**Background**

A builder of gantry loaders for foundries and machine shops needs an AC servo motor with a keyed shaft, a holding brake and a multiturn encoder. It drives horizontal and vertical axes for two or three shifts a day, in coolant spray, grit and knocks. One stopped axis stops a whole line.

**Goals**

- 88 N m at standstill, 53 N m at 1,500 rpm (8.33 kW), 266 N m at peak; 3,800 rpm at most.
- The shaft and all that holds it carry 306 N m, 4,500 N across the middle of the shaft end, and 900 N along it, either way.
- Bearing life of 20,000 h with those 4,500 N at 1,000 rpm.
- With power off, hold 70 N m. The drive does the stopping.
- Brake and encoder can be changed with the shaft still coupled.
- Both cable exits turn by hand through at least 120 degrees.
- 1,500 motors a year, at a works cost of 1,300 euros.

**Constraints**

- The machine's pad is a thick steel plate, 205 mm square, with a 197 mm locating bore 5 mm deep and four M16 bolts on a 168 mm square. The motor is no wider than the pad and does not reach below it.
- The coupling has a 38 mm bore, 80 mm long, with a 10 mm keyway, and is drawn on by an M12 screw.
- The drive gives three phases at up to 480 V, 25 A lasting and 85 A at peak, and 24 V for the brake. It reads 16 sine and cosine periods a turn, over 4,096 turns.
- Cables end in an eight-pole M40 and a twelve-pole M23 plug.
- At most 450 mm behind the pad, 290 mm above its lower edge, and 80 kg.
- IP65, −20 to 40 °C, still air, no cooling water.
- The maker is a motor works with press, winding, machining, sheet-metal and paint shops, and suppliers of castings, forgings, profiles, mouldings, rubber and electronics.

**Design reasoning**

## What the gantry asks

The heaviest cases are 306 N m of torque and 4,500 N across the shaft end. Standstill at 88 N m in still air sets the heat. Spray decides the joints, and the vertical axis needs the brake.

## Torque inside a 205 mm square

| Choice | Taken | Weighed against it | Why that loses |
|---|---|---|---|
| Machine | ten poles, magnets on the rotor | induction motor | at the length limit a 220 mm core fits; at about 12 kPa, usual without a fan, it gives 51 N m |
| Winding | one coil on each of 12 teeth | coils spread over several teeth | crossing end turns cost copper and handwork |
| Body | aluminium profile | iron casting of the same section | its 2.8 litres weigh 20 kg instead of 7.6, and iron spreads the core's heat less well |
| Brake and encoder | behind the rear bearing, in their own housing | inside the main body | every brake change would mean pulling the rotor |
| Located bearing | rear | front | when both warm by 70 K, the aluminium outgrows the shaft by 281 × 11e-6 × 70 = 0.22 mm, out of the encoder's 0.6 mm gap |

The core is 180 mm long, with a 114 mm bore. Over the magnets' 55.7 mm radius, 88 N m asks 88 / (2π × 0.0557² × 0.18) = 25 kPa of shear; 266 N m asks 76 kPa.

## Twelve coils and their heat

Each coil takes 21 m of 1.6 mm wire in 48 turns: 0.0175 × 21 / 2.01 = 0.18 ohm. Two in series, and two such pairs in parallel, leave 0.18 ohm per phase. At 25 A and about 125 °C the loss is 3 × 25² × 0.18 × 1.4, or about 475 W. I estimate 91 N m at 25 A and 276 N m at 85 A.

The skin, about 0.3 m², sheds 0.3 × 12 × 70 = 250 W at 70 K above the air. The rest must leave through the flange into the pad.

A folded liner insulates each slot and leaves its mouth open for the winding needle. A wedge then shuts the mouth and parts the two coils. Copper links in a moulded ring join the coils, and resin covers every weld.

## A rotor for 3,800 rpm

Thirty magnets sit in three rows. Twelve slots and ten poles give a cogging step of 360/60 = 6 degrees, so each row is turned 2 degrees from the last.

At 398 rad/s each 62 g magnet pulls outward with 0.062 × 398² × 0.053 = 520 N. Ten of them load the band over a row with 10 × 520 / 2π = 830 N, or 35 MPa in its 0.4 × 60 mm of glass tape, which bears several hundred. The running gap outside the band is 0.9 mm.

The stacks are pressed on with 0.08 mm of interference, without a key. The rings at their ends are drilled for balance.

## One shaft, two bearings

The shaft is one 42CrMo4 forging, with all seats ground in one holding. Under the output keyway a 33 mm circle is left. There, 306 N m gives 43 MPa of shear, and 4,500 N at 36 mm gives 46 MPa of bending, both before notch effects. With keyway notch factors of 1.8 and 3 they combine to √(138² + 3 × 77²) = 192 MPa, about half of the 400 or so that 42CrMo4 of this size bears in endless reversal. The key carries 306 / 0.019 = 16 kN on a flank of about 3 × 53 mm: 100 MPa, where its C45 yields above 300.

The load acts 69.5 mm ahead of the front bearing, and the bearings stand 249 mm apart. The front one takes 4,500 × 318.5 / 249 = 5.76 kN, and 5.84 with its share of the rotor. A 6310, rated 65 kN, lasts (65 / 5.84)³ million turns, or 23,000 h at 1,000 rpm. It floats against a wave spring.

The rear 6307 locates the shaft both ways. With 1.26 kN radial and 900 + 280 N axial its equivalent load is 2.7 kN, for about 36,000 h.

## A casing that grips a hot core

The housing is shrunk over the core with 0.25 mm of interference. At 110 °C the aluminium has outgrown the iron by 11e-6 × 180 × 90 = 0.18 mm. I estimate that the remaining 0.07 mm still holds over 2,000 N m. Housings are bored to suit each lot of cores.

Corner reliefs leave 18 mm from each M16 bolt's centre to the nearest wall, enough for its head and a socket.

Eight M8 tie bolts clamp shield, housing and shield. At 18 N m each pulls 18 / (0.2 × 0.008) = 11 kN. Joint friction then carries 8 × 11 × 0.15 × 0.1 = 1.3 kN m. A 90 K rise adds about 200 MPa to their 307 MPa, so class 10.9 has room.

Both shields are iron. A 110 mm aluminium seat would open 0.07 mm round its bearing at 60 K.

## Brake and encoder behind one door

The bought brake holds 80 N m and is 58 mm long. A separate iron housing covers it and carries the encoder on its end wall, away from heat and lining dust. Its pilot and the encoder's seat are turned in one chucking: the encoder reads truly up to 0.15 mm off centre, and the seats can add up to 0.14.

The cover lifts off by hand. Two of the brake housing's own screws jack it off its O-ring.

## Leads, plugs and spray

Elbow connectors rise up to 58 mm above the body, within the 85 mm that the height limit leaves. Their leads hang free in the roof holes, so they can twist when an elbow turns. Earth, brake and encoder leads pass the rear shield through two 20 mm windows with their plugs on; notched grommets follow.

Six O-rings and a lip seal close the motor. The seal rubs at π × 0.04 × 3,800 / 60 = 8 m/s, and fluoro-rubber suits that speed and the heat.

## Pieces and processes at 1,500 a year

| Pieces | Material | Process, and what it asks |
|---|---|---|
| Housing | aluminium 6063-T6 | extruded: bolt channels and core groove run full length |
| Shields, brake housing | cast iron | sand-cast: draft, machining stock on seats |
| Rear cover | aluminium A356 | gravity die-cast: drafted cup |
| Drive shaft | 42CrMo4 | forged, hardened, ground |
| Stator and rotor sheets | electrical steel M400-50A | stamped; 540,000 of each repay the dies |
| End caps, wiring ring | PBT-GF30 V0 | moulded: draft, even walls |
| Slot wedges | PBT-GF30 V0 | extruded profile, cut |
| Slot liners | PET | die-cut, folded |
| Links | copper | laser-cut, rolled |
| Seal ring | stainless steel 420 | turned |
| Balance rings | stainless steel 304 | laser-cut, bored |
| Bearing retainer | mild steel S235 | laser-cut, tapped |
| Grommets | silicone | die-cut |

Bearings, brake, encoder, connectors, magnets, seals, keys and screws are bought.

## Building it from both ends

1. Wind, connect and pot the stator; heat the housing to 160 °C and fit the stator from the front.
2. Fit the connectors while the rear is open.
3. Build and balance the rotor, clamp its rear bearing in the rear shield, and guide it in. Stop 60 mm short to pass the plugs through.
4. Fit the front shield, tie bolts and shaft seal.
5. Fit the grommets, earth terminal, brake, brake housing, encoder and cover.

For service, prop the axis, then work from the cover inward. The encoder is aligned to the poles again afterwards.

## Check against the brief

| Target | Verdict |
|---|---|
| 88 N m standstill; 53 N m at 1,500 rpm | to be tested; depends on the pad taking heat |
| 266 N m peak | to be tested; 276 estimated |
| 3,800 rpm | not met until the cabinet has its voltage limiter; band met at 35 MPa; running to be tested |
| 306 N m | shaft and key met; press and shrink fits to be tested hot |
| 4,500 N, 900 N, 20,000 h | met: 23,000 h at the worse bearing |
| Hold 70 N m | met at the rated 80; the brake's maker must still confirm 70 with hot, worn linings |
| Change brake and encoder while coupled | met: both come off rearward, and the bearings stay |
| Exits turn 120 degrees | met with the other elbow facing the shaft end: 144 and 267; an encoder elbow turned hard against the power connector leaves that one less, to be tested |
| Pad, coupling, plugs, drive signals | met: 197 mm spigot, 4 mm long, four 18.5 mm holes on 168 mm; 38 × 80 mm shaft end, 10 mm key, M12 thread; M40 with 8 poles, M23 with 12; 16 periods, 4,096 turns, but sure to read truly under 4,500 N only with the closer pilot fit named below |
| 450 mm, 290 mm, 80 kg | met: 408, 263, 71 |
| IP65, −20 to 40 °C | to be tested |
| 1,300 euros | not costed, which must be done piece by piece before release; served by the profile, sand castings, tooth coils and bought units |

Weak spots, the first three still open:

- There is no temperature sensor in the winding. The drive's calculation must keep it to about 130 °C, for the PET liners' sake. A sensor should be added on the power connector's two spare pins; whether your drive reads one is still to be asked.
- The winding makes about 220 V per 1,000 rpm, so above 2,200 rpm the drive weakens the field. If it drops out at 3,800 rpm, some 836 V appear with the magnets at 110 °C, and about 920 V at 20 °C, over the power connector's 630 V. Before the motor's release, a voltage limiter that then shorts the three phases must be added in your cabinet, at extra cost. The model still lacks this limiter. It has still to be chosen, and tried with the drive cut off at 3,800 rpm, also for what the shorted current does to magnets and shaft.
- The encoder's centring has 0.01 mm to spare, without load. 4,500 N tilts the shaft's tail by 313 × 0.249 / (6 × 94,000) = 0.00014, or 0.014 mm at the encoder: too much at worst. The brake housing's pilot needs a closer fit.
- The brake is for holding, not for repeated stops.

design.py (build123d, millimetres) builds the pieces and their assembly, and ends with product, the parts list, where each made piece names the folder of its shop programs. Part 1 of 3:

FILE: design.py
"""AC servo motor with keyed shaft: 205 mm flange, 10 poles, 88 N m, holding brake, multiturn encoder, IP65.

Pieces are drawn about the motor's axis: z points to the rear, y up, x to the right as seen from behind.
A size whose name ends in _AT is a distance behind the flange face.
"""

import functools
import math

from build123d import *


# Flange
FLANGE = 205
FLANGE_R = 15
FLANGE_T = 24
MOUNT_SQUARE = 168
MOUNT_D = 18.5  # for M16 bolts
SPIGOT_D = 197
SPIGOT_H = 4
RECESS_D = 183
RECESS_LEAN = 1.5
RECESS_AT = 8
BOSS_D = 100
BOSS_AT = 5

# Body
BODY_END_AT = 321
SIDE_BOW = 6
RELIEF_X, RELIEF_Y = 64, 66  # the corner reliefs begin here
RELIEF_R = 16
EDGE_R = 3
REAR_FLANGE_T = 16
HOUSING_END_AT = BODY_END_AT - REAR_FLANGE_T
HOUSING_L = HOUSING_END_AT - FLANGE_T
EXTRUDED_BORE = 177
CORE_SEAT_D = 180
CORE_KEY_W, CORE_KEY_H, CORE_KEY_PLAY, CORE_KEY_R = 10, 2, 0.3, 0.5  # a tongue under the stator clocks it in a groove of the extrusion
SEAT_D = 186  # the shields' seats are bored past that groove, so that their O-rings meet a whole face
SEAT_LEAD = 1  # 30 degrees, for the O-rings
PILOT_PLAY = 0.1  # a sliding fit for both shields and the cover
PILOT_D = SEAT_D - PILOT_PLAY
PILOT_L = 7
FRONT_SEAT_L, REAR_SEAT_L = 8, 11
CORD = 2  # O-rings of the four casing joints
GLAND_DEPTH, GLAND_W, GLAND_FROM = 1.5, 2.8, 2
SHIELD_RING, CASE_RING = 182, 162  # their bores, a little under the grooves' roots
RING_STRETCH = 0.5  # puts each cord midway between root and seat; O-rings are drawn round, not squeezed
TIE_ALONG, TIE_OUT = 53, 89  # a tie bolt in each of the eight lobes
TIES = [(sx * x, sy * y) for x, y in ((TIE_ALONG, TIE_OUT), (TIE_OUT, TIE_ALONG)) for sx in (1, -1) for sy in (1, -1)]
TIE_D, TIE_L, TIE_THREAD, TIE_CHANNEL = 8, 300, 15, 10  # the extruded channels are ISO 273 coarse
TIE_SINK_D, TIE_SINK = 14, 10  # the bolts are tightened crosswise to 18 N m
DOWEL = (38, -94)  # clocks each shield
DOWEL_D, DOWEL_L, DOWEL_IN, DOWEL_HOLE = 4, 12, 7, 4.5
REAM_STOCK, REAM_ROOM = 0.2, 1
LEAD_IN = 0.5

# Metric coarse threads: pitch, tap drill and clearance hole
PITCH = {3: 0.5, 4: 0.7, 5: 0.8, 6: 1, 8: 1.25, 12: 1.75}
TAP_DRILL = {3: 2.5, 4: 3.3, 5: 4.2, 6: 5, 8: 6.8, 12: 10.2}
CLEARANCE = {3: 3.4, 4: 4.5, 5: 5.5, 6: 6.6, 8: 9}
CHIP_ROOM = 2.5  # pitches drilled beyond a blind thread

# Connectors and lifting eyes on the roof: x as seen from behind, and the distance behind the flange face
POWER = dict(x=0, at=234, base=40, base_t=5, holes=32, screw=4, screw_l=12, thread=8.5, way=26, roof_hole=28, duct=26, neck=35, neck_h=20, swivel=31, ring=31, cord=2,
             block=30, corner=6, top=55, height=38, barrel=35, mouth=40, mouth_l=24, flats=38, reach=73, bore=32, deep=18)  # M40 x 1.5
SIGNAL = dict(x=-35.5, at=254, base=26, base_t=4.5, holes=19.8, screw=3, screw_l=10, thread=7, way=11, roof_hole=14, duct=12, neck=23, neck_h=14, swivel=18, ring=17, cord=1.5,
              block=20, corner=7.5, top=39, height=25, barrel=20, mouth=23, mouth_l=14, flats=22, reach=36, bore=19, deep=10)  # M23 x 1
POWER_TURN, SIGNAL_TURN = (-116.5, 27.5), (-14, 253)  # each elbow turns until it meets a neighbour
POWER_PINS = [(-6, 0), (0, -6), (0, 6), (6, 0)]  # earth, U, V, W
SMALL_PINS = [(8, 8), (8, -8), (-8, 8), (-8, -8)]  # brake plus, brake minus, two spare
SIGNAL_PINS = [(r * math.cos(2 * math.pi * k / n), r * math.sin(2 * math.pi * k / n)) for r, n in ((6.2, 9), (2.3, 3)) for k in range(n)]
POWER_PIN, SMALL_PIN, SIGNAL_PIN = (3.6, 33), (2, 19), (1, 15)  # diameter, length
POWER_PIN_END, SIGNAL_PIN_END = 35, 18  # behind the mouth
PIN_COLLAR_D, PIN_COLLAR_H = 7, 1.5
LEAD_D, BRAKE_LEAD_D, LOOM_D = 4.2, 2.4, 4  # phase and earth leads, double-insulated brake leads, the encoder's sleeved cores
LEAD_AT, LEAD_Y, LEAD_BEND, BRAKE_LEAD_X = 235, 85.5, 13, -11.2  # they drop behind the core and run back under the roof
FRONT_EYE, REAR_EYE, FRONT_EYE_TURN = (-31, 37), (19, 266), 82
EYE_D, EYE_L, EYE_OUTER, EYE_INNER, EYE_COLLAR, EYE_COLLAR_H = 8, 10, 31, 18, 17, 5
EYE_THREAD, EYE_HOLE = 12, 14  # blind, so the casing stays sealed with an eye taken out

# Stator: 12 teeth
TEETH = 12
TOOTH_STEP = 360 / TEETH
FIRST_TOOTH = TOOTH_STEP / 2  # a slot lies under the power connector
SHEET = 0.5
CORE_AT, CORE_L = 54, 180
CORE_END_AT = CORE_AT + CORE_L
SHEETS = round(CORE_L / SHEET)
CORE_SHRINK = 0.25  # the housing goes on at 160 C; at full load it outgrows the iron by 0.18, and still grips with over 2000 N m
STATOR_D = CORE_SEAT_D + CORE_SHRINK
STATOR_BORE = 114
TOOTH_W = 16
SHOE_X, YOKE_X = 58.5, 78.5  # the slot lies between these, measured along the tooth
SLOT_MOUTH = 3.6
SLOT_R = 0.5
PEG_X, PEG_HOLE, PEG_D, PEG_L = 84.5, 3, 2.9, 5
LINER_T, LINER_R, LINER_PLAY = 0.25, 0.3, 0.1
LINER_LAP = 4  # the creepage from coil to iron at each end of the core
LINER_IN, LINER_OUT, LINER_SIDE = SHOE_X + LINER_PLAY, YOKE_X - LINER_PLAY, TOOTH_W / 2 + LINER_PLAY
WINDOW_IN, WINDOW_OUT, WINDOW_W = LINER_IN + LINER_T, LINER_OUT - LINER_T, 2 * (LINER_SIDE + LINER_T)
CAP_H, CAP_INNER_H, SADDLE_H, SADDLE_R, SADDLE_WALL = 18, 12.5, 5.5, 1.5, 2.2
CAP_INNER_T, CAP_INNER_W, CAP_OUTER_T, CAP_OUTER_W = 1.3, 26, 2.2, 37
CAP_BOSS_D, CAP_BOSS_DEPTH, CAP_RIB_W = 6.4, 14, 2.4
WIRE_SLOT_Y, WIRE_SLOT_W, WIRE_SLOT_Z = 9, 3, 10.5
MOULD_DRAFT, MOULD_R = 0.6, 0.5
NEEDLE_GAP = 3.2
TURNS, WIRE_D, SLEEVED_D = 48, 1.6, 2.2
WEDGE_W, WEDGE_LIP, WEDGE_NOSE, WEDGE_STEM, WEDGE_PLAY = 8.2, 0.55, 3, 2.8, 0.05
WEDGE_FROM, WEDGE_NECK, WEDGE_TO = 58, 63, 80  # radii
WEDGE_LAP, WEDGE_ROOM = 12, 2.5  # it runs on between the end turns; the first rows of wire leave room for its head

# Wiring ring and its copper links
WIRING_AT = CORE_END_AT + CAP_H
WIRING_FLOOR, WIRING_H, WIRING_WALL = 2, 8, 2
LINK_T, LINK_H, LINK_PLAY = 1, 6, 0.3
TAB_W, COIL_TAB_H, FEED_TAB_H = 4, 11, 13
COIL_END_Z, FEED_Z, RESIN_COVER = 11.5, 12.5, 2.5
LINK_R = {"U": 63.5, "V": 67.5, "W": 71.5, "star": 75.5}
LEAD_X = {"earth": 7.5, "U": 2.5, "V": -2.5, "W": -7.5}
WIRE_ANGLE = 21  # from the middle of a pair of coils to each of its ends
PAIRS = [(90 + 2 * TOOTH_STEP * k, "UVW"[k % 3], -1 if k % 2 == 0 else 1) for k in range(TEETH // 2)]  # angle, phase, side of its start
COIL_TABS = {name: [a + side * WIRE_ANGLE for a, phase, side in PAIRS if phase == name] for name in "UVW"}
COIL_TABS["star"] = [a - side * WIRE_ANGLE for a, phase, side in PAIRS]
FEED_TAB = {name: math.degrees(math.acos(LEAD_X[name] / LINK_R[name])) for name in "UVW"}
LINK_GAP = {"U": 180, "V": 0, "W": 270, "star": 90}  # the side on which each link is open

# Rotor: 10 poles in three rows
POLES, ROWS, SKEW = 10, 3, 2
POLE_STEP = 360 / POLES
ROW_L = CORE_L / ROWS
ROW_SHEETS = round(ROW_L / SHEET)
ROTOR_SEAT_D = 55
ROTOR_FLAT, ROTOR_NIB_D = 50, 106.4
ROTOR_HOLE_D, ROTOR_HOLE_R = 7, 40  # the fixture's rods set each row's skew by these
MAGNET_W, MAGNET_T, MAGNET_EDGE, MAGNET_PLAY = 30, 5.7, 2.3, 0.2
BAND_T = 0.4
BALANCE_D, BALANCE_T = 104, 5  # drilled at balancing, to G2.5 with a half key; a hole of 6 takes out 50 g mm
STACK_SHRINK, BALANCE_SHRINK = 0.08, 0.05  # the stacks hold 2000 N m by this, and need no key

# Bearings 6310 and 6307: bore, outside, width, ball, number of balls
FRONT_BEARING, FRONT_BEARING_AT = (50, 110, 27, 19, 8), 16  # 23,000 h with 4500 N on the shaft end at 1000 rpm
REAR_BEARING, REAR_BEARING_AT = (35, 80, 21, 13.5, 8), 268
FRONT_BEARING_END_AT = FRONT_BEARING_AT + FRONT_BEARING[2]
REAR_BEARING_END_AT = REAR_BEARING_AT + REAR_BEARING[2]
K6 = 0.01  # what a k6 seat stands over its size
WAVE_D, WAVE_BORE, WAVE_T, WAVE_H, WAVES = 109, 98, 0.8, 3, 4
WAVE_AT = FRONT_BEARING_AT - WAVE_H
RETAINER_D, RETAINER_BORE, RETAINER_T, RETAINER_PCD = 106, 70, 6, 93
RETAINER_SCREW, RETAINER_SCREW_L, RETAINER_SINK_D, RETAINER_SINK = 5, 25, 10, 6
RETAINER_NIP = 0.3  # the bearing stands proud of the hub, so that the retainer grips it

# Seal ring, round a DIN 3760 seal 40 x 62 x 7
SEAL_RING_D, SEAL_RING_T, SEAL_RING_BORE, SEAL_RING_FACE = 82, 9, 41, 1.5
SEAL_BORE, SEAL_D, SEAL_W = 40, 62, 7
SEAL_RING_SEAT, SEAL_RING_NOSE, SEAL_STOP_D, SEAL_RING_GRIP = 6, 72, 74, 0.08

# Inside of the shields
WEB_AT = 17
POCKET_D = 167
FRONT_HUB_D, FRONT_HUB_END_AT = 122, 38  # it ends 4 short of the coils
RIBS, RIB_T, RIB_AT = 8, 6, 29
CAST_DRAFT, CAST_R = 2.5, 3
REAR_WALL_AT, BRAKE_AT = 284, 294
CUP_D, CUP_BORE, REAR_HUB_D, REAR_LIP_D = 174, 162, 106, 69
BRAKE_PILOT, BRAKE_PLAY = 1.5, 0.05
WAY_D, WAY_R, POWER_WAY, SIGNAL_WAY = 20, 67, 90, 160  # two windows, at these angles, pass the leads with their plugs on
GROMMET_D, GROMMET_T, GROMMET_SINK, GROMMET_GRIP = 22, 4, 3.3, 0.3  # the brake's counterplate squeezes both grommets, which bulge onto the leads
NOTCHES = {"earth": (7.5, -35), "brake": (8.2, 35), "encoder": (7.5, 0)}  # where each lead lies in its grommet: radius, and angle from outward
EARTH_R, EARTH_ANGLE, EARTH_TURN, EARTH_SCREW, EARTH_SCREW_L = 75.5, 30, 96, 5, 10
TERMINAL_T, WASHER_BORE, WASHER_D, WASHER_T = 1, 5.1, 9.2, 1.2

# Brake housing: piloted in the rear shield, it carries the encoder, clear of the brake and its heat
CASE_SEAT_D, CASE_PLAY = 166, 0.04
CASE_D, CASE_BORE, CASE_R, CASE_DRAFT = 169, 158, 8, 2
CASE_ROOM_AT, CASE_DISH_AT, CASE_END_AT = 362, 367, 374
CASE_LAND_D, CASE_STEP = 134, 1.5  # machined faces stand so far off the cast skin
CASE_RIM_D, CASE_RIM_T, CASE_PCD, CASE_LUG = 180, 7, 186, 14
CASE_SCREW, CASE_SCREW_L, CASE_THREAD = 5, 16, 10.5
JACK_ANGLE, CASE_DOWEL_ANGLE = 18, 252  # two of its own screws jack it off its O-ring
PLATFORM_D, PLATFORM_H = 100, 3
LOOM_WAY_D, LOOM_WAY_R = 16, 40  # passes the encoder's plug

# Rear cover, on a face seal, so that it lifts off by hand
OVERALL_AT = 408
COVER_H = OVERALL_AT - CASE_END_AT
COVER_D, COVER_BORE, COVER_END_T, COVER_R, COVER_FOOT_R = 105, 96, 4.5, 8, 2
COVER_RIM_D, COVER_RIM_T = 114, 6
COVER_PCD, COVER_LUG = 118, 12
COVER_SCREW, COVER_SCREW_L, COVER_THREAD = 4, 12, 7.5

# Shaft end: IEC 60072 38 k6 x 80, key DIN 6885 A 10 x 8, centre hole DIN 332 D M12
END_D, END_L, END_CHAMFER = 38, 80, 2
KEY_W, KEY_H, KEY_DEPTH, KEY_L, KEY_END_AT = 10, 8, 5, 63, -4
CENTRE_THREAD, CENTRE_THREAD_L, CENTRE_CONE_D, CENTRE_BORE_D, CENTRE_BORE_L = 12, 28, 19.8, 13, 9.5
KEY_GRIP = 0.03  # P9 keyways

# The rest of the shaft
SHOULDER_R, SHAFT_LEAD, SHAFT_LEAD_L = 0.6, 0.2, 1
COLLAR_D, ABUT_D = 62, 44  # the collar stops the front bearing on one side and the rotor's pack on the other
COLLAR_END_AT = CORE_AT - BALANCE_T
ROTOR_SEAT_END_AT = CORE_END_AT + BALANCE_T + 4  # the last ring is pressed home wherever the pack ends
CLIP_T, CLIP_SLOT = 1.5, 1.6  # DIN 471
BEARING_CLIP = dict(groove=33, lug=5.6, back=3.9, hole=2.5, gap=5)
HUB_CLIP = dict(groove=28.6, lug=5, back=3.5, hole=2, gap=4.2)
HUB_SEAT_D, HUB_L, HUB_SEAT_L = 30, 26, 31
HUB_KEY_W, HUB_KEY_H, HUB_KEY_DEPTH, HUB_KEY_L = 8, 7, 4, 20
TAIL_D, STUB_D, STUB_L, STUB_SCREW, STUB_SCREW_L, STUB_THREAD = 20, 8, 10, 4, 10, 9
STUB_CONE_D = 5.3  # the rear centre, for grinding

# Spring-applied brake, 80 N m
BRAKE_D, BRAKE_BORE, BRAKE_PCD = 140, 54, 126
COUNTERPLATE_T, DISC_T, ARMATURE_T, BRAKE_GAP, BRAKE_L = 7, 8, 9, 0.3, 58
DISC_AT = BRAKE_AT + COUNTERPLATE_T
ARMATURE_AT = DISC_AT + DISC_T
MAGNET_BODY_AT = ARMATURE_AT + ARMATURE_T + BRAKE_GAP
BRAKE_END_AT = BRAKE_AT + BRAKE_L
DISC_D, LINING_BORE, LINING_T = 114, 80, 1.5
SPLINES, SPLINE_TIP, SPLINE_ROOT, SPLINE_W, SPLINE_PLAY = 24, 50, 45.5, 3, 0.06
BRAKE_COIL_BORE, BRAKE_COIL_D, BRAKE_COIL_L = 78, 112, 25
BRAKE_SPRINGS, BRAKE_SPRING_D, BRAKE_SPRING_WIRE, BRAKE_SPRING_L = 8, 10, 2, 24
SLEEVE_D = 10
BRAKE_SCREW, BRAKE_SCREW_L, BRAKE_SINK_D, BRAKE_SINK = 6, 60, 11, 7
BRAKE_SOCKET = (-4.7, 55, 12, 14, 6.5)  # x, y, width, length, height

# Encoder
ENCODER_AT = CASE_END_AT + PLATFORM_H
SHAFT_END_AT = ENCODER_AT + STUB_L
ENCODER_TURN = SIGNAL_WAY - 90  # its socket faces the loom
ENCODER_PILOT_D, ENCODER_PILOT_L, ENCODER_PLAY = 26, 3, 0.02
ENCODER_ROOM = 0.3  # round hub and shaft; it reads truly 0.15 off centre, and the seats add up to 0.14 at worst
ENCODER_D, ENCODER_H, ENCODER_WALL, ENCODER_HUB_D, ENCODER_HUB_H = 37, 24, 1.5, 13, 13
ENCODER_PCD, ENCODER_EAR_T, ENCODER_SCREW, ENCODER_SCREW_L = 45, 2.5, 3, 8
ENCODER_DISC_Z, ENCODER_DISC_T, ENCODER_BOARD_T, ENCODER_GAP = 6, 1, 1.2, 0.6
ENCODER_SOCKET_Z, ENCODER_SOCKET_R = 16, 25

UP = (Align.CENTER, Align.CENTER, Align.MIN)
DOWN = (Align.CENTER, Align.CENTER, Align.MAX)


def polar(r, angle):
    return r * math.cos(math.radians(angle)), r * math.sin(math.radians(angle))


def circle_of(d, count, start=0):
    return [polar(d / 2, start + 360 * k / count) for k in range(count)]


# Screw patterns
CASE_SPOTS = circle_of(CASE_PCD, 4)
JACK_SPOTS = circle_of(CASE_PCD, 2, JACK_ANGLE)
CASE_DOWEL = polar(CASE_PCD / 2, CASE_DOWEL_ANGLE)
WAY_SPOTS = [polar(WAY_R, angle) for angle in (POWER_WAY, SIGNAL_WAY)]
COVER_SPOTS = circle_of(COVER_PCD, 4, 45)
RETAINER_SPOTS = circle_of(RETAINER_PCD, 4)
BRAKE_SPOTS = circle_of(BRAKE_PCD, 4, 45)
SPRING_SPOTS = circle_of(BRAKE_PCD, BRAKE_SPRINGS, 180 / BRAKE_SPRINGS)
ENCODER_SPOTS = circle_of(ENCODER_PCD, 2, ENCODER_TURN)


def lean(height, angle=CAST_DRAFT):
    return height * math.tan(math.radians(angle))


def drill_depth(d, thread):
    return round(thread + CHIP_ROOM * PITCH[d], 1)


def contour(corners, plane=Plane.XZ):
    """A sketch through corners (r, z); a third number rounds that corner."""
    with BuildSketch(plane) as sketch:
        Polygon(*[corner[:2] for corner in corners], align=None)
        for r, z, *radius in corners:
            if radius:
                fillet(sketch.vertices().sort_by_distance((r, z, 0))[0], radius[0])
    return sketch.sketch


def annulus(d, bore, z=0):
    with BuildSketch(Plane.XY.offset(z)) as sketch:
        Circle(d / 2)
        Circle(bore / 2, mode=Mode.SUBTRACT)
    return sketch.sketch


def tapped(d, thread, depth=None):
    """The room of a blind tapped hole that goes down from z = 0."""
    with BuildPart() as hole:
        Cylinder(d / 2, thread, align=DOWN)
        Cylinder(TAP_DRILL[d] / 2, depth or drill_depth(d, thread), align=DOWN)
    return hole.part


def reamed(d, depth):
    """The room of a blind reamed hole that goes down from z = 0."""
    with BuildPart() as hole:
        Cylinder(d / 2, depth, align=DOWN)
        Cylinder((d - REAM_STOCK) / 2, depth + REAM_ROOM, align=DOWN)
    return hole.part


def pilot(d, seat, length, way):
    """The skin of a spigot from its root at z = 0 to its tip, with the groove of its O-ring."""
    r, root = d / 2, seat / 2 - GLAND_DEPTH
    skin = [(r, 0), (r, GLAND_FROM), (root, GLAND_FROM), (root, GLAND_FROM + GLAND_W), (r, GLAND_FROM + GLAND_W), (r, length - 2 * LEAD_IN), (r - LEAD_IN, length)]
    return [(x, way * z) for x, z in skin]


def body_outline():
    """Flat above and below, bowed at the sides, relieved at the corners for the mounting bolts."""
    half = FLANGE / 2
    with BuildSketch() as outline:
        with BuildLine():
            ThreePointArc((half - SIDE_BOW, -RELIEF_Y), (half, 0), (half - SIDE_BOW, RELIEF_Y))
            ThreePointArc((SIDE_BOW - half, RELIEF_Y), (-half, 0), (SIDE_BOW - half, -RELIEF_Y))
            for way in (1, -1):
                Polyline(*[(x, way * y) for x, y in ((half - SIDE_BOW, RELIEF_Y), (RELIEF_X, RELIEF_Y), (RELIEF_X, half), (-RELIEF_X, half), (-RELIEF_X, RELIEF_Y), (SIDE_BOW - half, RELIEF_Y))])
        make_face()
        corners = outline.vertices().sort_by_distance((0, 0, 0))
        fillet(corners[4:], EDGE_R)
        fillet(outline.vertices().sort_by_distance((0, 0, 0))[:4], RELIEF_R)
    return outline.sketch


# ---------------------------------------------------------------- casing

def front_recess():
    """The cast dish in the flange face, from the boss out to the spigot's rim."""
    return [(BOSS_D / 2, BOSS_AT, 2), (BOSS_D / 2 + RECESS_AT - BOSS_AT, RECESS_AT, 2), (RECESS_D / 2 - RECESS_LEAN, RECESS_AT, 1.5), (RECESS_D / 2, -SPIGOT_H)]


def front_pocket():
    """The cast pocket behind the web, from the pilot in to the bearing hub."""
    tip = FLANGE_T + PILOT_L
    return [(POCKET_D / 2, tip), (POCKET_D / 2 - lean(tip - WEB_AT), WEB_AT, CAST_R), (FRONT_HUB_D / 2 + lean(FRONT_HUB_END_AT - WEB_AT), WEB_AT, CAST_R), (FRONT_HUB_D / 2, FRONT_HUB_END_AT)]


def front_ribs():
    root, reach = RIB_T / 2 + lean(RIB_AT - WEB_AT), (POCKET_D - FRONT_HUB_D) / 2
    flank = [(root + CAST_R, WEB_AT - 1), (root + CAST_R, WEB_AT - 0.1), (root, WEB_AT - 0.1, 2.5), (RIB_T / 2, RIB_AT, 2)]
    with BuildPart() as rib:
        extrude(contour([*flank, *[(-y, *rest) for y, *rest in flank[::-1]]], Plane.YZ), amount=reach / 2 + 1.5, both=True)
    with BuildPart() as ribs:
        with PolarLocations((FRONT_HUB_D + POCKET_D) / 4, RIBS):
            add(rib.part)
    return ribs.part


def make_front_shield():
    seat, rim, stop = FRONT_BEARING[1] / 2, SPIGOT_D / 2, BOSS_AT + SEAL_RING_SEAT
    with BuildPart() as shield:
        with BuildSketch():
            RectangleRounded(FLANGE, FLANGE, FLANGE_R)
            Circle(rim - 2, mode=Mode.SUBTRACT)
            with GridLocations(MOUNT_SQUARE, MOUNT_SQUARE, 2, 2):
                Circle(MOUNT_D / 2, mode=Mode.SUBTRACT)
        extrude(amount=FLANGE_T)
        revolve(contour([
            (SEAL_RING_D / 2, BOSS_AT), *front_recess(), (rim - LEAD_IN, -SPIGOT_H), (rim, LEAD_IN - SPIGOT_H), (rim, FLANGE_T),
            *[(r, FLANGE_T + z) for r, z in pilot(PILOT_D, SEAT_D, PILOT_L, 1)], *front_pocket(),
            (seat + LEAD_IN, FRONT_HUB_END_AT), (seat, FRONT_HUB_END_AT - LEAD_IN), (seat, WAVE_AT),
            (SEAL_STOP_D / 2, WAVE_AT), (SEAL_STOP_D / 2, stop), (SEAL_RING_D / 2, stop)]), Axis.Z)
        add(front_ribs())
        with Locations(*[(x, y, FLANGE_T) for x, y in TIES]):
            add(tapped(TIE_D, TIE_THREAD), mode=Mode.SUBTRACT)
        with Locations((*DOWEL, FLANGE_T)):
            add(reamed(DOWEL_D, DOWEL_IN), mode=Mode.SUBTRACT)
    return shield.part


def seal_ring_outside():
    r, nose = (SEAL_RING_D + SEAL_RING_GRIP) / 2, SEAL_RING_NOSE / 2
    return [(r, 0), (r, SEAL_RING_SEAT - LEAD_IN), (r - LEAD_IN, SEAL_RING_SEAT), (nose, SEAL_RING_SEAT), (nose, SEAL_RING_T - LEAD_IN), (nose - LEAD_IN, SEAL_RING_T)]


def make_seal_ring():
    seat = SEAL_D / 2
    with BuildPart() as ring:
        revolve(contour([(SEAL_RING_BORE / 2, 0), *seal_ring_outside(), (seat + LEAD_IN, SEAL_RING_T),
                         (seat, SEAL_RING_T - 2 * LEAD_IN), (seat, SEAL_RING_FACE), (SEAL_RING_BORE / 2, SEAL_RING_FACE)]), Axis.Z)
    return ring.part


def connector_screws(size):
    return [(size["x"] + i * size["holes"] / 2, size["at"] + j * size["holes"] / 2) for j in (-1, 1) for i in (-1, 1)]


def extruded_bore():
    with BuildSketch() as bore:
        Circle(EXTRUDED_BORE / 2)
        with Locations((0, -CORE_SEAT_D / 2)):
            RectangleRounded(CORE_KEY_W + 2 * CORE_KEY_PLAY, 2 * (CORE_KEY_H + CORE_KEY_PLAY), CORE_KEY_R)
    return bore.sketch


def make_housing():
    def roof(x, station):
        return Plane((x, FLANGE / 2, station - FLANGE_T), z_dir=(0, 1, 0))

    seat, core, lead, stop = SEAT_D / 2, CORE_SEAT_D / 2, lean(SEAT_LEAD, 30), CORE_END_AT - FLANGE_T
    with BuildPart() as housing:
        extrude(body_outline(), amount=HOUSING_L, dir=(0, 0, 1))
        extrude(extruded_bore(), amount=HOUSING_L, mode=Mode.SUBTRACT)
        revolve(contour([(0, 0), (seat + lead, 0), (seat, SEAT_LEAD), (seat, FRONT_SEAT_L), (core + lead, FRONT_SEAT_L), (core, FRONT_SEAT_L + SEAT_LEAD), (core, stop), (0, stop)]),
                Axis.Z, mode=Mode.SUBTRACT)
        revolve(contour([(0, HOUSING_L - REAR_SEAT_L), (seat, HOUSING_L - REAR_SEAT_L), (seat, HOUSING_L - SEAT_LEAD), (seat + lead, HOUSING_L), (0, HOUSING_L)]),
                Axis.Z, mode=Mode.SUBTRACT)
        with Locations(*TIES):
            Hole(TIE_CHANNEL / 2)
        with Locations((*DOWEL, 0), (*DOWEL, HOUSING_L)):
            Hole(DOWEL_HOLE / 2, DOWEL_IN)
        for size in (POWER, SIGNAL):
            with Locations(roof(size["x"], size["at"])):
                Hole(size["roof_hole"] / 2, FLANGE / 4)  # the leads hang free in it, and turn with the elbow
            with Locations(*[roof(*spot) for spot in connector_screws(size)]):
                add(tapped(size["screw"], size["thread"]), mode=Mode.SUBTRACT)
        with Locations(roof(*FRONT_EYE), roof(*REAR_EYE)):
            add(tapped(EYE_D, EYE_THREAD, EYE_HOLE), mode=Mode.SUBTRACT)
    return housing.part


def grommet(*leads):
    """A plug for a window of the rear shield; its notches are open to the rim, so it goes in after the leads. x points outward."""
    with BuildPart() as plug:
        with BuildSketch():
            Circle((GROMMET_D + GROMMET_GRIP) / 2)
            for name, d, count in leads:
                r, angle = NOTCHES[name]
                with PolarLocations(r - d / 2, 1, angle):
                    RectangleRounded(GROMMET_D, count * d, 0.49 * d, align=(Align.MIN, Align.CENTER), mode=Mode.SUBTRACT)
        extrude(amount=GROMMET_T)
    return plug.part


def make_power_grommet():
    return grommet(("earth", LEAD_D, 1), ("brake", BRAKE_LEAD_D, 2))


def make_signal_grommet():
    return grommet(("encoder", LOOM_D, 1))


def rear_cup_outside():
    """The cast skin of the rear shield, from the pilot to the end of the bearing hub; z = 0 is the face on the housing."""
    wall, hub = REAR_WALL_AT - HOUSING_END_AT, REAR_BEARING_AT + RETAINER_NIP - HOUSING_END_AT
    return [(CUP_D / 2, -PILOT_L), (CUP_D / 2 - lean(-PILOT_L - wall), wall, CAST_R), (REAR_HUB_D / 2 + lean(wall - hub), wall, CAST_R), (REAR_HUB_D / 2, hub)]


def rear_cup_inside():
    """The bored room of the brake, from the bare floor of the earth terminal out to the brake housing's seat."""
    floor, mouth, seat = BRAKE_AT + BRAKE_PILOT - HOUSING_END_AT, REAR_FLANGE_T - PILOT_L - 1, CASE_SEAT_D / 2
    return [(CUP_BORE / 2, floor), (CUP_BORE / 2, mouth), (seat, mouth), (seat, REAR_FLANGE_T - SEAT_LEAD), (seat + lean(SEAT_LEAD, 30), REAR_FLANGE_T)]


def make_rear_shield():
    seat, lip, floor = REAR_BEARING[1] / 2, REAR_BEARING_END_AT - HOUSING_END_AT, BRAKE_AT - HOUSING_END_AT
    hub, brake = rear_cup_outside()[-1][1], BRAKE_D / 2 + BRAKE_PLAY
    with BuildPart() as shield:
        extrude(body_outline(), amount=REAR_FLANGE_T, dir=(0, 0, 1))
        Hole(SEAT_D / 2 - 2)
        revolve(contour([
            *pilot(PILOT_D, SEAT_D, PILOT_L, -1), *rear_cup_outside(), (seat + LEAD_IN, hub), (seat, hub + LEAD_IN), (seat, lip), (REAR_LIP_D / 2, lip),
            (REAR_LIP_D / 2, floor), (brake, floor), (brake, floor + BRAKE_PILOT), *rear_cup_inside(), (PILOT_D / 2, REAR_FLANGE_T)]), Axis.Z)
        with Locations(*[(x, y, REAR_FLANGE_T) for x, y in TIES]):
            CounterBoreHole(CLEARANCE[TIE_D] / 2, TIE_SINK_D / 2, TIE_SINK)
        with Locations(*[(x, y, REAR_FLANGE_T) for x, y in CASE_SPOTS]):
            add(tapped(CASE_SCREW, CASE_THREAD), mode=Mode.SUBTRACT)
        with Locations(*[(x, y, floor) for x, y in RETAINER_SPOTS]):
            CounterBoreHole(CLEARANCE[RETAINER_SCREW] / 2, RETAINER_SINK_D / 2, RETAINER_SINK)
        with Locations(*BRAKE_SPOTS):
            Hole(BRAKE_SCREW / 2)
        with Locations(*[(x, y, floor) for x, y in WAY_SPOTS]):
            CounterBoreHole(WAY_D / 2, GROMMET_D / 2, GROMMET_SINK)
        with Locations(polar(EARTH_R, EARTH_ANGLE)):
            Hole(EARTH_SCREW / 2)
        with Locations(Plane((*DOWEL, 0), z_dir=(0, 0, -1)), Plane((*CASE_DOWEL, REAR_FLANGE_T))):
            add(reamed(DOWEL_D, DOWEL_IN), mode=Mode.SUBTRACT)
    return shield.part


def lugged_rim(d, spots, lug):
    with BuildSketch() as rim:
        Circle(d / 2)
        with Locations(*spots):
            Circle(lug / 2)
        fillet(rim.vertices().filter_by(lambda v: abs(math.hypot(v.X, v.Y) - d / 2) < 0.01 and min(math.dist((v.X, v.Y), spot) for spot in spots) < lug), 2 * CAST_R)
    return rim.sketch


def case_rim():
    return lugged_rim(CASE_RIM_D, [*CASE_SPOTS, *JACK_SPOTS, CASE_DOWEL], CASE_LUG)


def case_outside():
    """The cast skin of the brake housing, from the rim up to the cover's land; z = 0 is the face on the rear shield."""
    foot, top = CASE_RIM_T + CASE_STEP, CASE_END_AT - BODY_END_AT - CASE_STEP
    return [(CASE_D / 2 + CAST_R + LEAD_IN, foot), (CASE_D / 2, foot, CAST_R), (CASE_D / 2 - lean(top - foot, CASE_DRAFT), top, CASE_R), (CASE_LAND_D / 2 + CASE_STEP, top),
            (CASE_LAND_D / 2, top + CASE_STEP)]


def case_inside():
    """Its cast room, from the dish under the encoder out to the pilot's tip."""
    dish, room = CASE_DISH_AT - BODY_END_AT, CASE_ROOM_AT - BODY_END_AT
    return [(PLATFORM_D / 2, dish, CAST_R), (PLATFORM_D / 2 + dish - room, room, CAST_R), (CASE_BORE / 2 - lean(room + PILOT_L, CASE_DRAFT), room, CAST_R), (CASE_BORE / 2, -PILOT_L)]


def make_brake_housing():
    foot, end, top, seat = case_outside()[0][0], CASE_END_AT - BODY_END_AT, ENCODER_AT - BODY_END_AT, ENCODER_PILOT_D / 2
    with BuildPart() as case:
        extrude(case_rim(), amount=CASE_RIM_T, taper=CASE_DRAFT)
        Hole(CASE_BORE / 2 + 1)
        revolve(contour([
            *pilot(CASE_SEAT_D - CASE_PLAY, CASE_SEAT_D, PILOT_L, -1)[::-1], (foot, 0), *case_outside(), (PLATFORM_D / 2, end), (PLATFORM_D / 2, top - LEAD_IN), (PLATFORM_D / 2 - LEAD_IN, top),
            (seat + LEAD_IN, top), (seat, top - LEAD_IN), (seat, CASE_DISH_AT - BODY_END_AT), *case_inside()]), Axis.Z)
        with Locations(*CASE_SPOTS):
            Hole(CLEARANCE[CASE_SCREW] / 2)
        with Locations(*JACK_SPOTS):
            Hole(CASE_SCREW / 2)
        with Locations(CASE_DOWEL):
            Hole(DOWEL_HOLE / 2)
        with Locations(*ENCODER_SPOTS):
            Hole(ENCODER_SCREW / 2)
        with Locations(polar(LOOM_WAY_R, SIGNAL_WAY)):
            Hole(LOOM_WAY_D / 2)
        with Locations(*[(x, y, end) for x, y in COVER_SPOTS]):
            add(tapped(COVER_SCREW, COVER_THREAD), mode=Mode.SUBTRACT)
    return case.part


def cover_rim():
    return lugged_rim(COVER_RIM_D, COVER_SPOTS, COVER_LUG)


def cover_dome():
    """The cast cup of the cover, from the rim up the outside and down the inside."""
    end, foot = COVER_H - COVER_END_T, COVER_D / 2 + COVER_FOOT_R + LEAD_IN
    return [(foot, 0), (foot, COVER_RIM_T), (COVER_D / 2, COVER_RIM_T, COVER_FOOT_R), (COVER_D / 2 - lean(COVER_H - COVER_RIM_T), COVER_H, COVER_R), (0, COVER_H), (0, end),
            (COVER_BORE / 2 - lean(end), end, COVER_R - COVER_END_T), (COVER_BORE / 2, 0)]


def cover_seat():
    """The turned steps in its mouth, for the O-ring and the platform."""
    gland, seat, depth = PLATFORM_D / 2 + GLAND_W, (PLATFORM_D + PILOT_PLAY) / 2, PLATFORM_H + LEAD_IN
    return [(gland, 0), (gland, GLAND_DEPTH), (seat, GLAND_DEPTH), (seat, depth), (COVER_BORE / 2 - 1, depth)]


def make_rear_cover():
    with BuildPart() as cover:
        extrude(cover_rim(), amount=COVER_RIM_T, taper=CAST_DRAFT)
        Hole(COVER_BORE / 2 + 1)
        revolve(contour(cover_dome()), Axis.Z)
        revolve(contour([*cover_seat(), (COVER_BORE / 2 - 1, 0)]), Axis.Z, mode=Mode.SUBTRACT)
        with Locations(*COVER_SPOTS):
            Hole(CLEARANCE[COVER_SCREW] / 2)
    return cover.part


def make_bearing_retainer():
    with BuildPart() as retainer:
        extrude(annulus(RETAINER_D, RETAINER_BORE), amount=RETAINER_T)
        with Locations(*RETAINER_SPOTS):
            Hole(RETAINER_SCREW / 2)
    return retainer.part


# ---------------------------------------------------------------- stator

def stator_slots():
    with BuildSketch() as slots:
        RegularPolygon(YOKE_X, TEETH, major_radius=False)
        RegularPolygon(SHOE_X, TEETH, major_radius=False, mode=Mode.SUBTRACT)
        with PolarLocations((SHOE_X + YOKE_X) / 2, TEETH, FIRST_TOOTH):
            Rectangle(YOKE_X - SHOE_X + 2, TOOTH_W, mode=Mode.SUBTRACT)
        fillet(slots.vertices().filter_by(lambda v: 1 < math.degrees(math.atan2(v.Y, v.X)) % TOOTH_STEP < TOOTH_STEP - 1), SLOT_R)
        with PolarLocations(SHOE_X, TEETH):
            Rectangle(3 * SLOT_MOUTH, SLOT_MOUTH)
    return slots.sketch


def make_stator_lamination():
    with BuildPart() as lamination:
        with BuildSketch():
            Circle(STATOR_D / 2)
            with Locations((0, -STATOR_D / 2)):
                RectangleRounded(CORE_KEY_W, 2 * CORE_KEY_H, CORE_KEY_R)
            Circle(STATOR_BORE / 2, mode=Mode.SUBTRACT)
            add(stator_slots(), mode=Mode.SUBTRACT)
            with PolarLocations(PEG_X, TEETH, FIRST_TOOTH):
                Circle(PEG_HOLE / 2, mode=Mode.SUBTRACT)
        extrude(amount=SHEET)
    return lamination.part


def liner_skin(inner, outer, side, radius):
    """One face of the liner along its tooth, from the edge of the slot's mouth to the middle of the slot's floor."""
    mouth = lean(inner, FIRST_TOOTH) - SLOT_MOUTH / 2 / math.cos(math.radians(FIRST_TOOTH))
    return [(inner, mouth), (inner, side, radius), (outer, side, radius), (outer, lean(outer, FIRST_TOOTH), radius)]


def make_slot_liner():  # one sheet lines the whole slot, and leaves its mouth open for the needle
    def whole(half):
        return half + [(*polar(math.hypot(x, y), TOOTH_STEP - math.degrees(math.atan2(y, x))), *radius) for x, y, *radius in half[-2::-1]]

    outside, inside = liner_skin(LINER_IN, LINER_OUT, LINER_SIDE, LINER_R + LINER_T), liner_skin(WINDOW_IN, WINDOW_OUT, WINDOW_W / 2, LINER_R)
    inside[0] = (WINDOW_IN, outside[0][1])
    with BuildPart() as liner:
        extrude(contour(whole(outside) + whole(inside)[::-1], Plane.XY), amount=CORE_L / 2 + LINER_LAP, both=True)
    return liner.part


def wedge_section():
    """Its head shuts the slot over the liner's edges, and its stem parts the two coils; x runs out along the slot's middle."""
    def on_liner(y):
        return (WINDOW_IN + WEDGE_PLAY) / math.cos(math.radians(FIRST_TOOTH)) - lean(y, FIRST_TOOTH)

    nose, tip, stem = WEDGE_NOSE / 2, WEDGE_W / 2, WEDGE_STEM / 2
    half = [(WEDGE_FROM, nose), (on_liner(nose), nose), (on_liner(tip), tip), (on_liner(tip) + WEDGE_LIP, tip), (WEDGE_NECK, stem), (WEDGE_TO, stem)]
    return [(x, -y) for x, y in half] + half[::-1]


def make_slot_wedge():
    with BuildPart() as wedge:
        extrude(contour(wedge_section(), Plane.XY), amount=CORE_L / 2 + WEDGE_LAP, both=True)
    return wedge.part


def saddle_pockets():
    """They core the cap's saddle out from below."""
    length = (LINER_OUT - LINER_IN - SADDLE_WALL) / 2
    with BuildPart() as pockets:
        with BuildSketch():
            with Locations(((LINER_IN + LINER_OUT) / 2, 0)):
                with GridLocations(length + SADDLE_WALL, 0, 2, 1):
                    RectangleRounded(length - 1, 2 * (LINER_SIDE - SADDLE_WALL), 1)
        extrude(amount=SADDLE_H - SADDLE_WALL, taper=2)
        fillet(pockets.edges().group_by(Axis.Z)[-1], MOULD_R)
    return pockets.part


def make_tooth_end_cap():
    with BuildPart() as cap:
        with BuildSketch():
            with Locations((LINER_IN - CAP_INNER_T / 2, 0)):
                Rectangle(CAP_INNER_T, CAP_INNER_W)
        extrude(amount=CAP_INNER_H, taper=MOULD_DRAFT)
        with BuildSketch() as back:
            with Locations((LINER_OUT + CAP_OUTER_T / 2, 0)):
                Rectangle(CAP_OUTER_T, CAP_OUTER_W)
            with Locations((PEG_X, 0)):
                Circle(CAP_BOSS_D / 2)
                Rectangle(PEG_X - LINER_OUT - 1, CAP_RIB_W, align=(Align.MAX, Align.CENTER))  # ties the boss to the wall
            fillet(back.vertices().filter_by(lambda v: 1 < abs(v.Y) < CAP_BOSS_D), MOULD_R)
        extrude(amount=CAP_H, taper=MOULD_DRAFT)
        half = LINER_SIDE
        extrude(contour([(-half, 0), (half, 0), (half, SADDLE_H, SADDLE_R), (-half, SADDLE_H, SADDLE_R)], Plane.YZ.offset(LINER_IN - LEAD_IN)), amount=LINER_OUT - LINER_IN + 2 * LEAD_IN)
        fillet(cap.edges(Select.NEW).filter_by(lambda e: e.center().Z > 0.1 and abs(e.start_point().X - e.end_point().X) < 1), MOULD_R)
        add(saddle_pockets(), mode=Mode.SUBTRACT)
        with BuildSketch(Plane.XY.offset(CAP_H)):
            with Locations((LINER_OUT + CAP_OUTER_T / 2, WIRE_SLOT_Y), (LINER_OUT + CAP_OUTER_T / 2, -WIRE_SLOT_Y)):
                Rectangle(2 * CAP_OUTER_T, WIRE_SLOT_W + LEAD_IN)
        extrude(amount=WIRE_SLOT_Z - CAP_H, taper=2, mode=Mode.SUBTRACT)
        with Locations((PEG_X, 0, CAP_H)):
            Cone(PEG_HOLE / 2 - lean(CAP_BOSS_DEPTH, MOULD_DRAFT) + 0.05, PEG_HOLE / 2 + 0.05, CAP_BOSS_DEPTH, align=DOWN, mode=Mode.SUBTRACT)
        with Locations((PEG_X, 0, 0)):
            Cone(PEG_D / 2 - lean(PEG_L, 1), PEG_D / 2, PEG_L, align=DOWN)
    return cap.part


def coil_build(x):
    """How thick the winding lies on the tooth's side at x."""
    return lean(x, TOOTH_STEP / 2) - NEEDLE_GAP / 2 - WINDOW_W / 2


def make_stator_coil():  # its turns are drawn as one body
    length = CORE_L + 2 * SADDLE_H
    with BuildPart() as coil:
        for x, build in ((WINDOW_IN, WIRE_D), *[(x, coil_build(x)) for x in (WINDOW_IN + WEDGE_ROOM, WINDOW_OUT)]):
            with BuildSketch(Plane.YZ.offset(x)):
                RectangleRounded(WINDOW_W + 2 * build, length + 2 * build, SADDLE_R + build)
        loft(ruled=True)
        with BuildSketch(Plane.YZ):
            RectangleRounded(WINDOW_W, length, SADDLE_R)
        extrude(amount=YOKE_X, mode=Mode.SUBTRACT)
        chamfer(coil.faces().filter_by(Plane.YZ).edges().filter_by(lambda e: abs(e.center().Y) < WINDOW_W / 2 + 0.1 and abs(e.center().Z) < length / 2 + 0.1), MOULD_R)
    return coil.part


def wiring_rims():
    wall = (LINK_T + LINK_PLAY) / 2 + WIRING_WALL
    return LINK_R["U"] - wall, LINK_R["star"] + wall


def make_wiring_ring():
    half, taper, (inner, outer) = (LINK_T + LINK_PLAY) / 2, lean(WIRING_H, MOULD_DRAFT), wiring_rims()
    grooves = [corner for r in sorted(LINK_R.values(), reverse=True) for corner in ((r + half + taper, WIRING_H), (r + half, WIRING_FLOOR), (r - half, WIRING_FLOOR), (r - half - taper, WIRING_H))]
    with BuildPart() as ring:
        revolve(contour([(inner, 0), (outer, 0), (outer - taper, WIRING_H), *grooves, (inner + taper, WIRING_H)]), Axis.Z)
        with BuildSketch():
            with PolarLocations(PEG_X - CAP_BOSS_D / 2, TEETH, FIRST_TOOTH):
                SlotCenterToCenter(CAP_BOSS_D, CAP_BOSS_D)
            Circle(outer - 1, mode=Mode.SUBTRACT)
        extrude(amount=WIRING_FLOOR)
        with PolarLocations(PEG_X, TEETH, FIRST_TOOTH):
            Cone(PEG_D / 2 - lean(PEG_L, 1), PEG_D / 2, PEG_L, align=DOWN)
    return ring.part


def link_tabs(name):
    """The tabs of a link from one end to the other: angle and height."""
    tabs = [(a, COIL_TAB_H) for a in COIL_TABS[name]] + ([(FEED_TAB[name], FEED_TAB_H)] if name in FEED_TAB else [])
    return sorted(((a - LINK_GAP[name]) % 360 + LINK_GAP[name], h) for a, h in tabs)


def copper_link(name):
    """A strip rolled on edge, with a tab for each wire that is welded to it."""
    def upright(angle, height):
        return contour([(r - LINK_T / 2, 0), (r + LINK_T / 2, 0), (r + LINK_T / 2, height), (r - LINK_T / 2, height)], Plane.XZ.rotated((0, 0, angle)))

    r, tabs = LINK_R[name], link_tabs(name)
    tab = math.degrees(TAB_W / r)
    with BuildPart() as link:
        revolve(upright(tabs[0][0] - tab / 2, LINK_H), Axis.Z, tabs[-1][0] - tabs[0][0] + tab)
        for angle, height in tabs:
            revolve(upright(angle - tab / 2, height), Axis.Z, tab)
    return link.part


def make_phase_link_u():
    return copper_link("U")


def make_phase_link_v():
    return copper_link("V")


def make_phase_link_w():
    return copper_link("W")


def make_star_link():
    return copper_link("star")


def tab_face(name):
    """The height at which a phase lead meets its tab."""
    return math.sqrt((LINK_R[name] + LINK_T / 2) ** 2 - LEAD_X[name] ** 2)


def make_potting_resin():  # cast on the wiring ring in a mould, over every link, tab and weld, so that no live metal lies bare
    (inner, outer), top, turn = wiring_rims(), WIRING_FLOOR + FEED_TAB_H + RESIN_COVER, FEED_Z - LEAD_BEND
    with BuildPart() as resin:
        revolve(contour([(inner, WIRING_H), (outer, WIRING_H), (outer - LEAD_IN, top, 1.5), (inner + LEAD_IN, top, 1.5)]), Axis.Z)
        for name in LINK_R:
            with Locations((0, 0, WIRING_FLOOR)):
                add(copper_link(name), mode=Mode.SUBTRACT)
            with Locations(*[Plane((*polar(LINK_R[name], a), COIL_END_Z), z_dir=(*polar(1, a), 0)) for a in COIL_TABS[name]]):
                Cylinder(SLEEVED_D / 2, outer - inner, align=UP, mode=Mode.SUBTRACT)
        for name in FEED_TAB:
            with BuildSketch(Plane((LEAD_X[name], LEAD_Y - LEAD_BEND, FEED_Z), z_dir=(0, -1, 0))) as lead:
                Circle(LEAD_D / 2)
            extrude(lead.sketch, amount=LEAD_Y - LEAD_BEND - tab_face(name) + LINK_T / 2, mode=Mode.SUBTRACT)
            revolve(lead.sketch, Axis((0, LEAD_Y - LEAD_BEND, turn), (-1, 0, 0)), 90, mode=Mode.SUBTRACT)
    return resin.part


# ---------------------------------------------------------------- rotor

def keyway_floor(d, station, depth):
    return Plane((0, d / 2 - depth, station), x_dir=(0, 0, 1), z_dir=(0, 1, 0))

def keyway(d, station, length, width, depth):
    with BuildSketch(keyway_floor(d, station, depth)) as slot:
        SlotOverall(length, width - KEY_GRIP)
    return slot.sketch


def shaft_seats():
    """Each diameter of the shaft, and where it begins and ends."""
    ends = [(END_D + K6, 0), (SEAL_BORE, FRONT_BEARING_AT - SHAFT_LEAD_L), (FRONT_BEARING[0] + K6, FRONT_BEARING_END_AT), (COLLAR_D, COLLAR_END_AT), (ROTOR_SEAT_D, ROTOR_SEAT_END_AT),
            (ABUT_D, REAR_BEARING_AT), (REAR_BEARING[0] + K6, BRAKE_AT), (HUB_SEAT_D - 2 * K6, BRAKE_AT + HUB_SEAT_L), (TAIL_D, ENCODER_AT), (STUB_D - 2 * K6, SHAFT_END_AT)]
    return [(d, start, end) for (d, end), start in zip(ends, [-END_L] + [end for _, end in ends])]


def shaft_skin():
    """Its ground outside, as (r, z): each step has a fillet at its root and a lead-in on its crown."""
    seats = shaft_seats()
    skin = [(seats[0][0] / 2, END_CHAMFER - END_L)]
    for (before, _, z), (after, _, _) in zip(seats, seats[1:]):
        small, large, way = min(before, after) / 2, max(before, after) / 2, 1 if after > before else -1
        step = [(small, z, SHOULDER_R), (large - SHAFT_LEAD, z), (large, z + way * SHAFT_LEAD_L)]
        skin += step[::way]
    return [*skin, (seats[-1][0] / 2, SHAFT_END_AT - SHAFT_LEAD), (seats[-1][0] / 2 - SHAFT_LEAD, SHAFT_END_AT)]


def clip_grooves():
    return [(BEARING_CLIP["groove"], REAR_BEARING_END_AT), (HUB_CLIP["groove"], BRAKE_AT + HUB_L)]


def make_drive_shaft():  # one piece, from the output end to the encoder
    cone = (CENTRE_CONE_D - CENTRE_BORE_D) / 2 / math.tan(math.radians(30))
    with BuildPart() as shaft:
        revolve(contour([(0, CENTRE_BORE_L - END_L), (CENTRE_BORE_D / 2, CENTRE_BORE_L - END_L), (CENTRE_BORE_D / 2, cone - END_L), (CENTRE_CONE_D / 2, -END_L),
                         (END_D / 2 - END_CHAMFER, -END_L), *shaft_skin(), (0, SHAFT_END_AT)]), Axis.Z)
        with Locations(Plane((0, 0, -END_L), z_dir=(0, 0, -1))):
            add(tapped(CENTRE_THREAD, CENTRE_THREAD_L), mode=Mode.SUBTRACT)
        extrude(keyway(END_D, KEY_END_AT - KEY_L / 2, KEY_L, KEY_W, KEY_DEPTH), amount=KEY_H, mode=Mode.SUBTRACT)
        extrude(keyway(HUB_SEAT_D, BRAKE_AT + HUB_L / 2, HUB_KEY_L, HUB_KEY_W, HUB_KEY_DEPTH), amount=HUB_KEY_H, mode=Mode.SUBTRACT)
        for root, station in clip_grooves():
            extrude(annulus(COLLAR_D, root, station), amount=CLIP_SLOT, mode=Mode.SUBTRACT)
        with Locations((0, 0, SHAFT_END_AT)):
            add(tapped(STUB_SCREW, STUB_THREAD), mode=Mode.SUBTRACT)
            Cone(0, STUB_CONE_D / 2, lean(STUB_CONE_D / 2, 60), align=DOWN, mode=Mode.SUBTRACT)
    return shaft.part


def make_rotor_lamination():
    with BuildPart() as lamination:
        with BuildSketch():
            Circle(ROTOR_NIB_D / 2)
            with PolarLocations(ROTOR_FLAT + MAGNET_T / 2, POLES, 90):
                Rectangle(MAGNET_T, MAGNET_W + MAGNET_PLAY, mode=Mode.SUBTRACT)  # the nibs between these flats place the magnets
            with PolarLocations(ROTOR_HOLE_R, POLES, 90):
                Circle(ROTOR_HOLE_D / 2, mode=Mode.SUBTRACT)
            Circle((ROTOR_SEAT_D - STACK_SHRINK) / 2, mode=Mode.SUBTRACT)
        extrude(amount=SHEET)
    return lamination.part


def make_balance_ring():
    bore = (ROTOR_SEAT_D - BALANCE_SHRINK) / 2
    with BuildPart() as ring:
        revolve(contour([(bore, 0), (BALANCE_D / 2, 0), (BALANCE_D / 2, BALANCE_T), (bore + 2 * LEAD_IN, BALANCE_T), (bore, BALANCE_T - 2 * LEAD_IN)]), Axis.Z)
    return ring.part


def make_rotor_magnet():  # crowned, for a sinusoidal field
    with BuildPart() as magnet:
        with BuildSketch():
            with BuildLine():
                Polyline((MAGNET_EDGE, MAGNET_W / 2), (0, MAGNET_W / 2), (0, -MAGNET_W / 2), (MAGNET_EDGE, -MAGNET_W / 2))
                ThreePointArc((MAGNET_EDGE, -MAGNET_W / 2), (MAGNET_T, 0), (MAGNET_EDGE, MAGNET_W / 2))
            make_face()
        extrude(amount=ROW_L - MAGNET_PLAY, dir=(0, 0, 1))
    return magnet.part


def make_rotor_band():
    with BuildPart() as band:
        extrude(annulus(2 * (ROTOR_FLAT + MAGNET_T + BAND_T), 2 * (ROTOR_FLAT + MAGNET_T)), amount=CORE_L)
    return band.part


# ---------------------------------------------------------------- bearings, seals, keys and screws

def bearing_inner(bore, outside, width, ball, count):
    pitch = (bore + outside) / 4
    with BuildPart() as ring:
        extrude(annulus(2 * pitch - 0.6 * ball, bore), amount=width)
        chamfer(ring.edges().filter_by(GeomType.CIRCLE).group_by(SortBy.RADIUS)[0], 1.2)
        with Locations((0, 0, width / 2)):
            Torus(pitch, ball / 2 + 0.02, mode=Mode.SUBTRACT)
    return ring.part


def bearing_outer(bore, outside, width, ball, count):
    pitch = (bore + outside) / 4
    with BuildPart() as ring:
        extrude(annulus(outside, 2 * pitch + 0.6 * ball), amount=width)
        chamfer(ring.edges().filter_by(GeomType.CIRCLE).group_by(SortBy.RADIUS)[-1], 1.2)
        for z in (0.5, width - 1.7):
            extrude(annulus(2 * pitch + 0.7 * ball, 2 * pitch - 0.6 * ball + 0.1, z), amount=1.2)  # the two seals
        with Locations((0, 0, width / 2)):
            Torus(pitch, ball / 2 + 0.02, mode=Mode.SUBTRACT)
    return ring.part


def bearing_balls(bore, outside, width, ball, count):
    pitch = (bore + outside) / 4
    with BuildPart() as balls:
        extrude(annulus(2 * pitch + 0.35 * ball, 2 * pitch - 0.35 * ball, width / 2 - 1), amount=2)  # the cage
        with Locations((0, 0, width / 2)):
            with PolarLocations(pitch, count):
                Sphere(ball / 2)
    return balls.part


def make_wave_spring():
    def crest(d):
        return Edge.make_spline([(*polar(d / 2, a), (WAVE_H - WAVE_T) / 2 * (1 + math.cos(math.radians(WAVES * a)))) for a in range(0, 360, 9)], periodic=True)

    with BuildPart() as spring:
        extrude(Face.make_surface_from_curves(crest(WAVE_BORE), crest(WAVE_D)), amount=WAVE_T, dir=(0, 0, 1))
    return spring.part


def make_shaft_seal():  # fitted with its sprung lip toward the weather
    r, room = SEAL_BORE / 2, (SEAL_D - SEAL_BORE) / 2
    case = [(0.93, 0), (1, 0.1), (1, 0.9), (0.93, 1), (0.76, 1), (0.72, 0.95), (0.72, 0.28)]
    lips = [(0.3, 0.28), (0.25, 0.42), (0.42, 0.62), (0.36, 0.88), (0.23, 0.95), (0, 0.72), (0.205, 0.28), (0, 0.1), (0, 0.04), (0.22, 0)]
    with BuildPart() as seal:
        revolve(contour([(r + a * room, b * SEAL_W) for a, b in case] + [(r + a * SEAL_W, b * SEAL_W) for a, b in lips]), Axis.Z)
    return seal.part


def o_ring(bore, cord):
    with BuildPart() as ring:
        Torus((bore + cord) / 2, cord / 2)
    return ring.part


@functools.cache
def parallel_key(length, width, height):
    with BuildPart() as key:
        with BuildSketch():
            SlotOverall(length, width)
        extrude(amount=height)
        chamfer(key.faces().sort_by(Axis.Z)[0].edges() + key.faces().sort_by(Axis.Z)[-1].edges(), 0.5 if width > 8 else 0.3)
    return key.part


def circlip(groove, lug, back, hole, gap):
    inner = groove / 2
    with BuildPart() as clip:
        with BuildSketch():
            with Locations((0, 0.2 * back)):
                Circle(inner + 0.8 * back)
            with Locations((0, -0.6 * inner)):
                Rectangle(3 * gap, inner + lug, align=(Align.CENTER, Align.MAX))
            Circle(inner + lug, mode=Mode.INTERSECT)
            Circle(inner, mode=Mode.SUBTRACT)
            Rectangle(gap, inner + 2 * lug, align=(Align.CENTER, Align.MAX), mode=Mode.SUBTRACT)
            with Locations(*[(x, -math.sqrt((inner + lug - hole) ** 2 - gap**2)) for x in (-gap, gap)]):
                Circle(hole / 2, mode=Mode.SUBTRACT)
        extrude(amount=CLIP_T)
    return clip.part


@functools.cache
def cap_screw(d, length):
    """ISO 4762"""
    head, key = {3: (5.5, 2.5), 4: (7, 3), 5: (8.5, 4), 6: (10, 5), 8: (13, 6)}[d]
    with BuildPart() as screw:
        Cylinder(head / 2, d, align=UP)
        chamfer(screw.edges().sort_by(Axis.Z)[-1], d / 10)
        Cylinder(d / 2, length, align=DOWN)
        chamfer(screw.edges().sort_by(Axis.Z)[0], d / 10)
        with BuildSketch(Plane.XY.offset(d)):
            RegularPolygon(key / 2, 6, major_radius=False)
        extrude(amount=-0.55 * d, mode=Mode.SUBTRACT)
    return screw.part


@functools.cache
def button_screw(d, length):
    """ISO 7380"""
    head, height, key = {3: (5.7, 1.65, 2), 4: (7.6, 2.2, 2.5), 5: (9.5, 2.75, 3)}[d]
    with BuildPart() as screw:
        revolve(contour([(0, -length), (0.4 * d, -length), (d / 2, d / 10 - length), (d / 2, 0), (head / 2, 0), (head / 2, 0.3 * height), (0.3 * head, height, 0.5 * d), (0, height)]), Axis.Z)
        with BuildSketch(Plane.XY.offset(height)):
            RegularPolygon(key / 2, 6, major_radius=False)
        extrude(amount=-0.6 * height, mode=Mode.SUBTRACT)
    return screw.part


def make_dowel():
    with BuildPart() as dowel:
        Cylinder(DOWEL_D / 2, DOWEL_L, align=UP)
        chamfer(dowel.edges().filter_by(GeomType.CIRCLE), DOWEL_D / 10)
    return dowel.part


def make_lifting_eye():
    wire = (EYE_OUTER - EYE_INNER) / 4
    with BuildPart() as eye:
        Cylinder(EYE_COLLAR / 2, EYE_COLLAR_H, align=UP)
        fillet(eye.edges().sort_by(Axis.Z)[-1], 1)
        Cylinder(EYE_D / 2, EYE_L, align=DOWN)
        chamfer(eye.edges().sort_by(Axis.Z)[0], EYE_D / 10)
        with Locations(Location((0, 0, EYE_OUTER / 2 + LEAD_IN), (90, 0, 0))):
            Torus(EYE_OUTER / 2 - wire, wire)
    return eye.part


def make_earth_washer():  # DIN 127 B, pressed flat
    with BuildPart() as washer:
        with BuildSketch():
            add(annulus(WASHER_D, WASHER_BORE))
            Rectangle(WASHER_D, LEAD_IN, align=(Align.MIN, Align.CENTER), mode=Mode.SUBTRACT)
        extrude(amount=WASHER_T)
    return washer.part
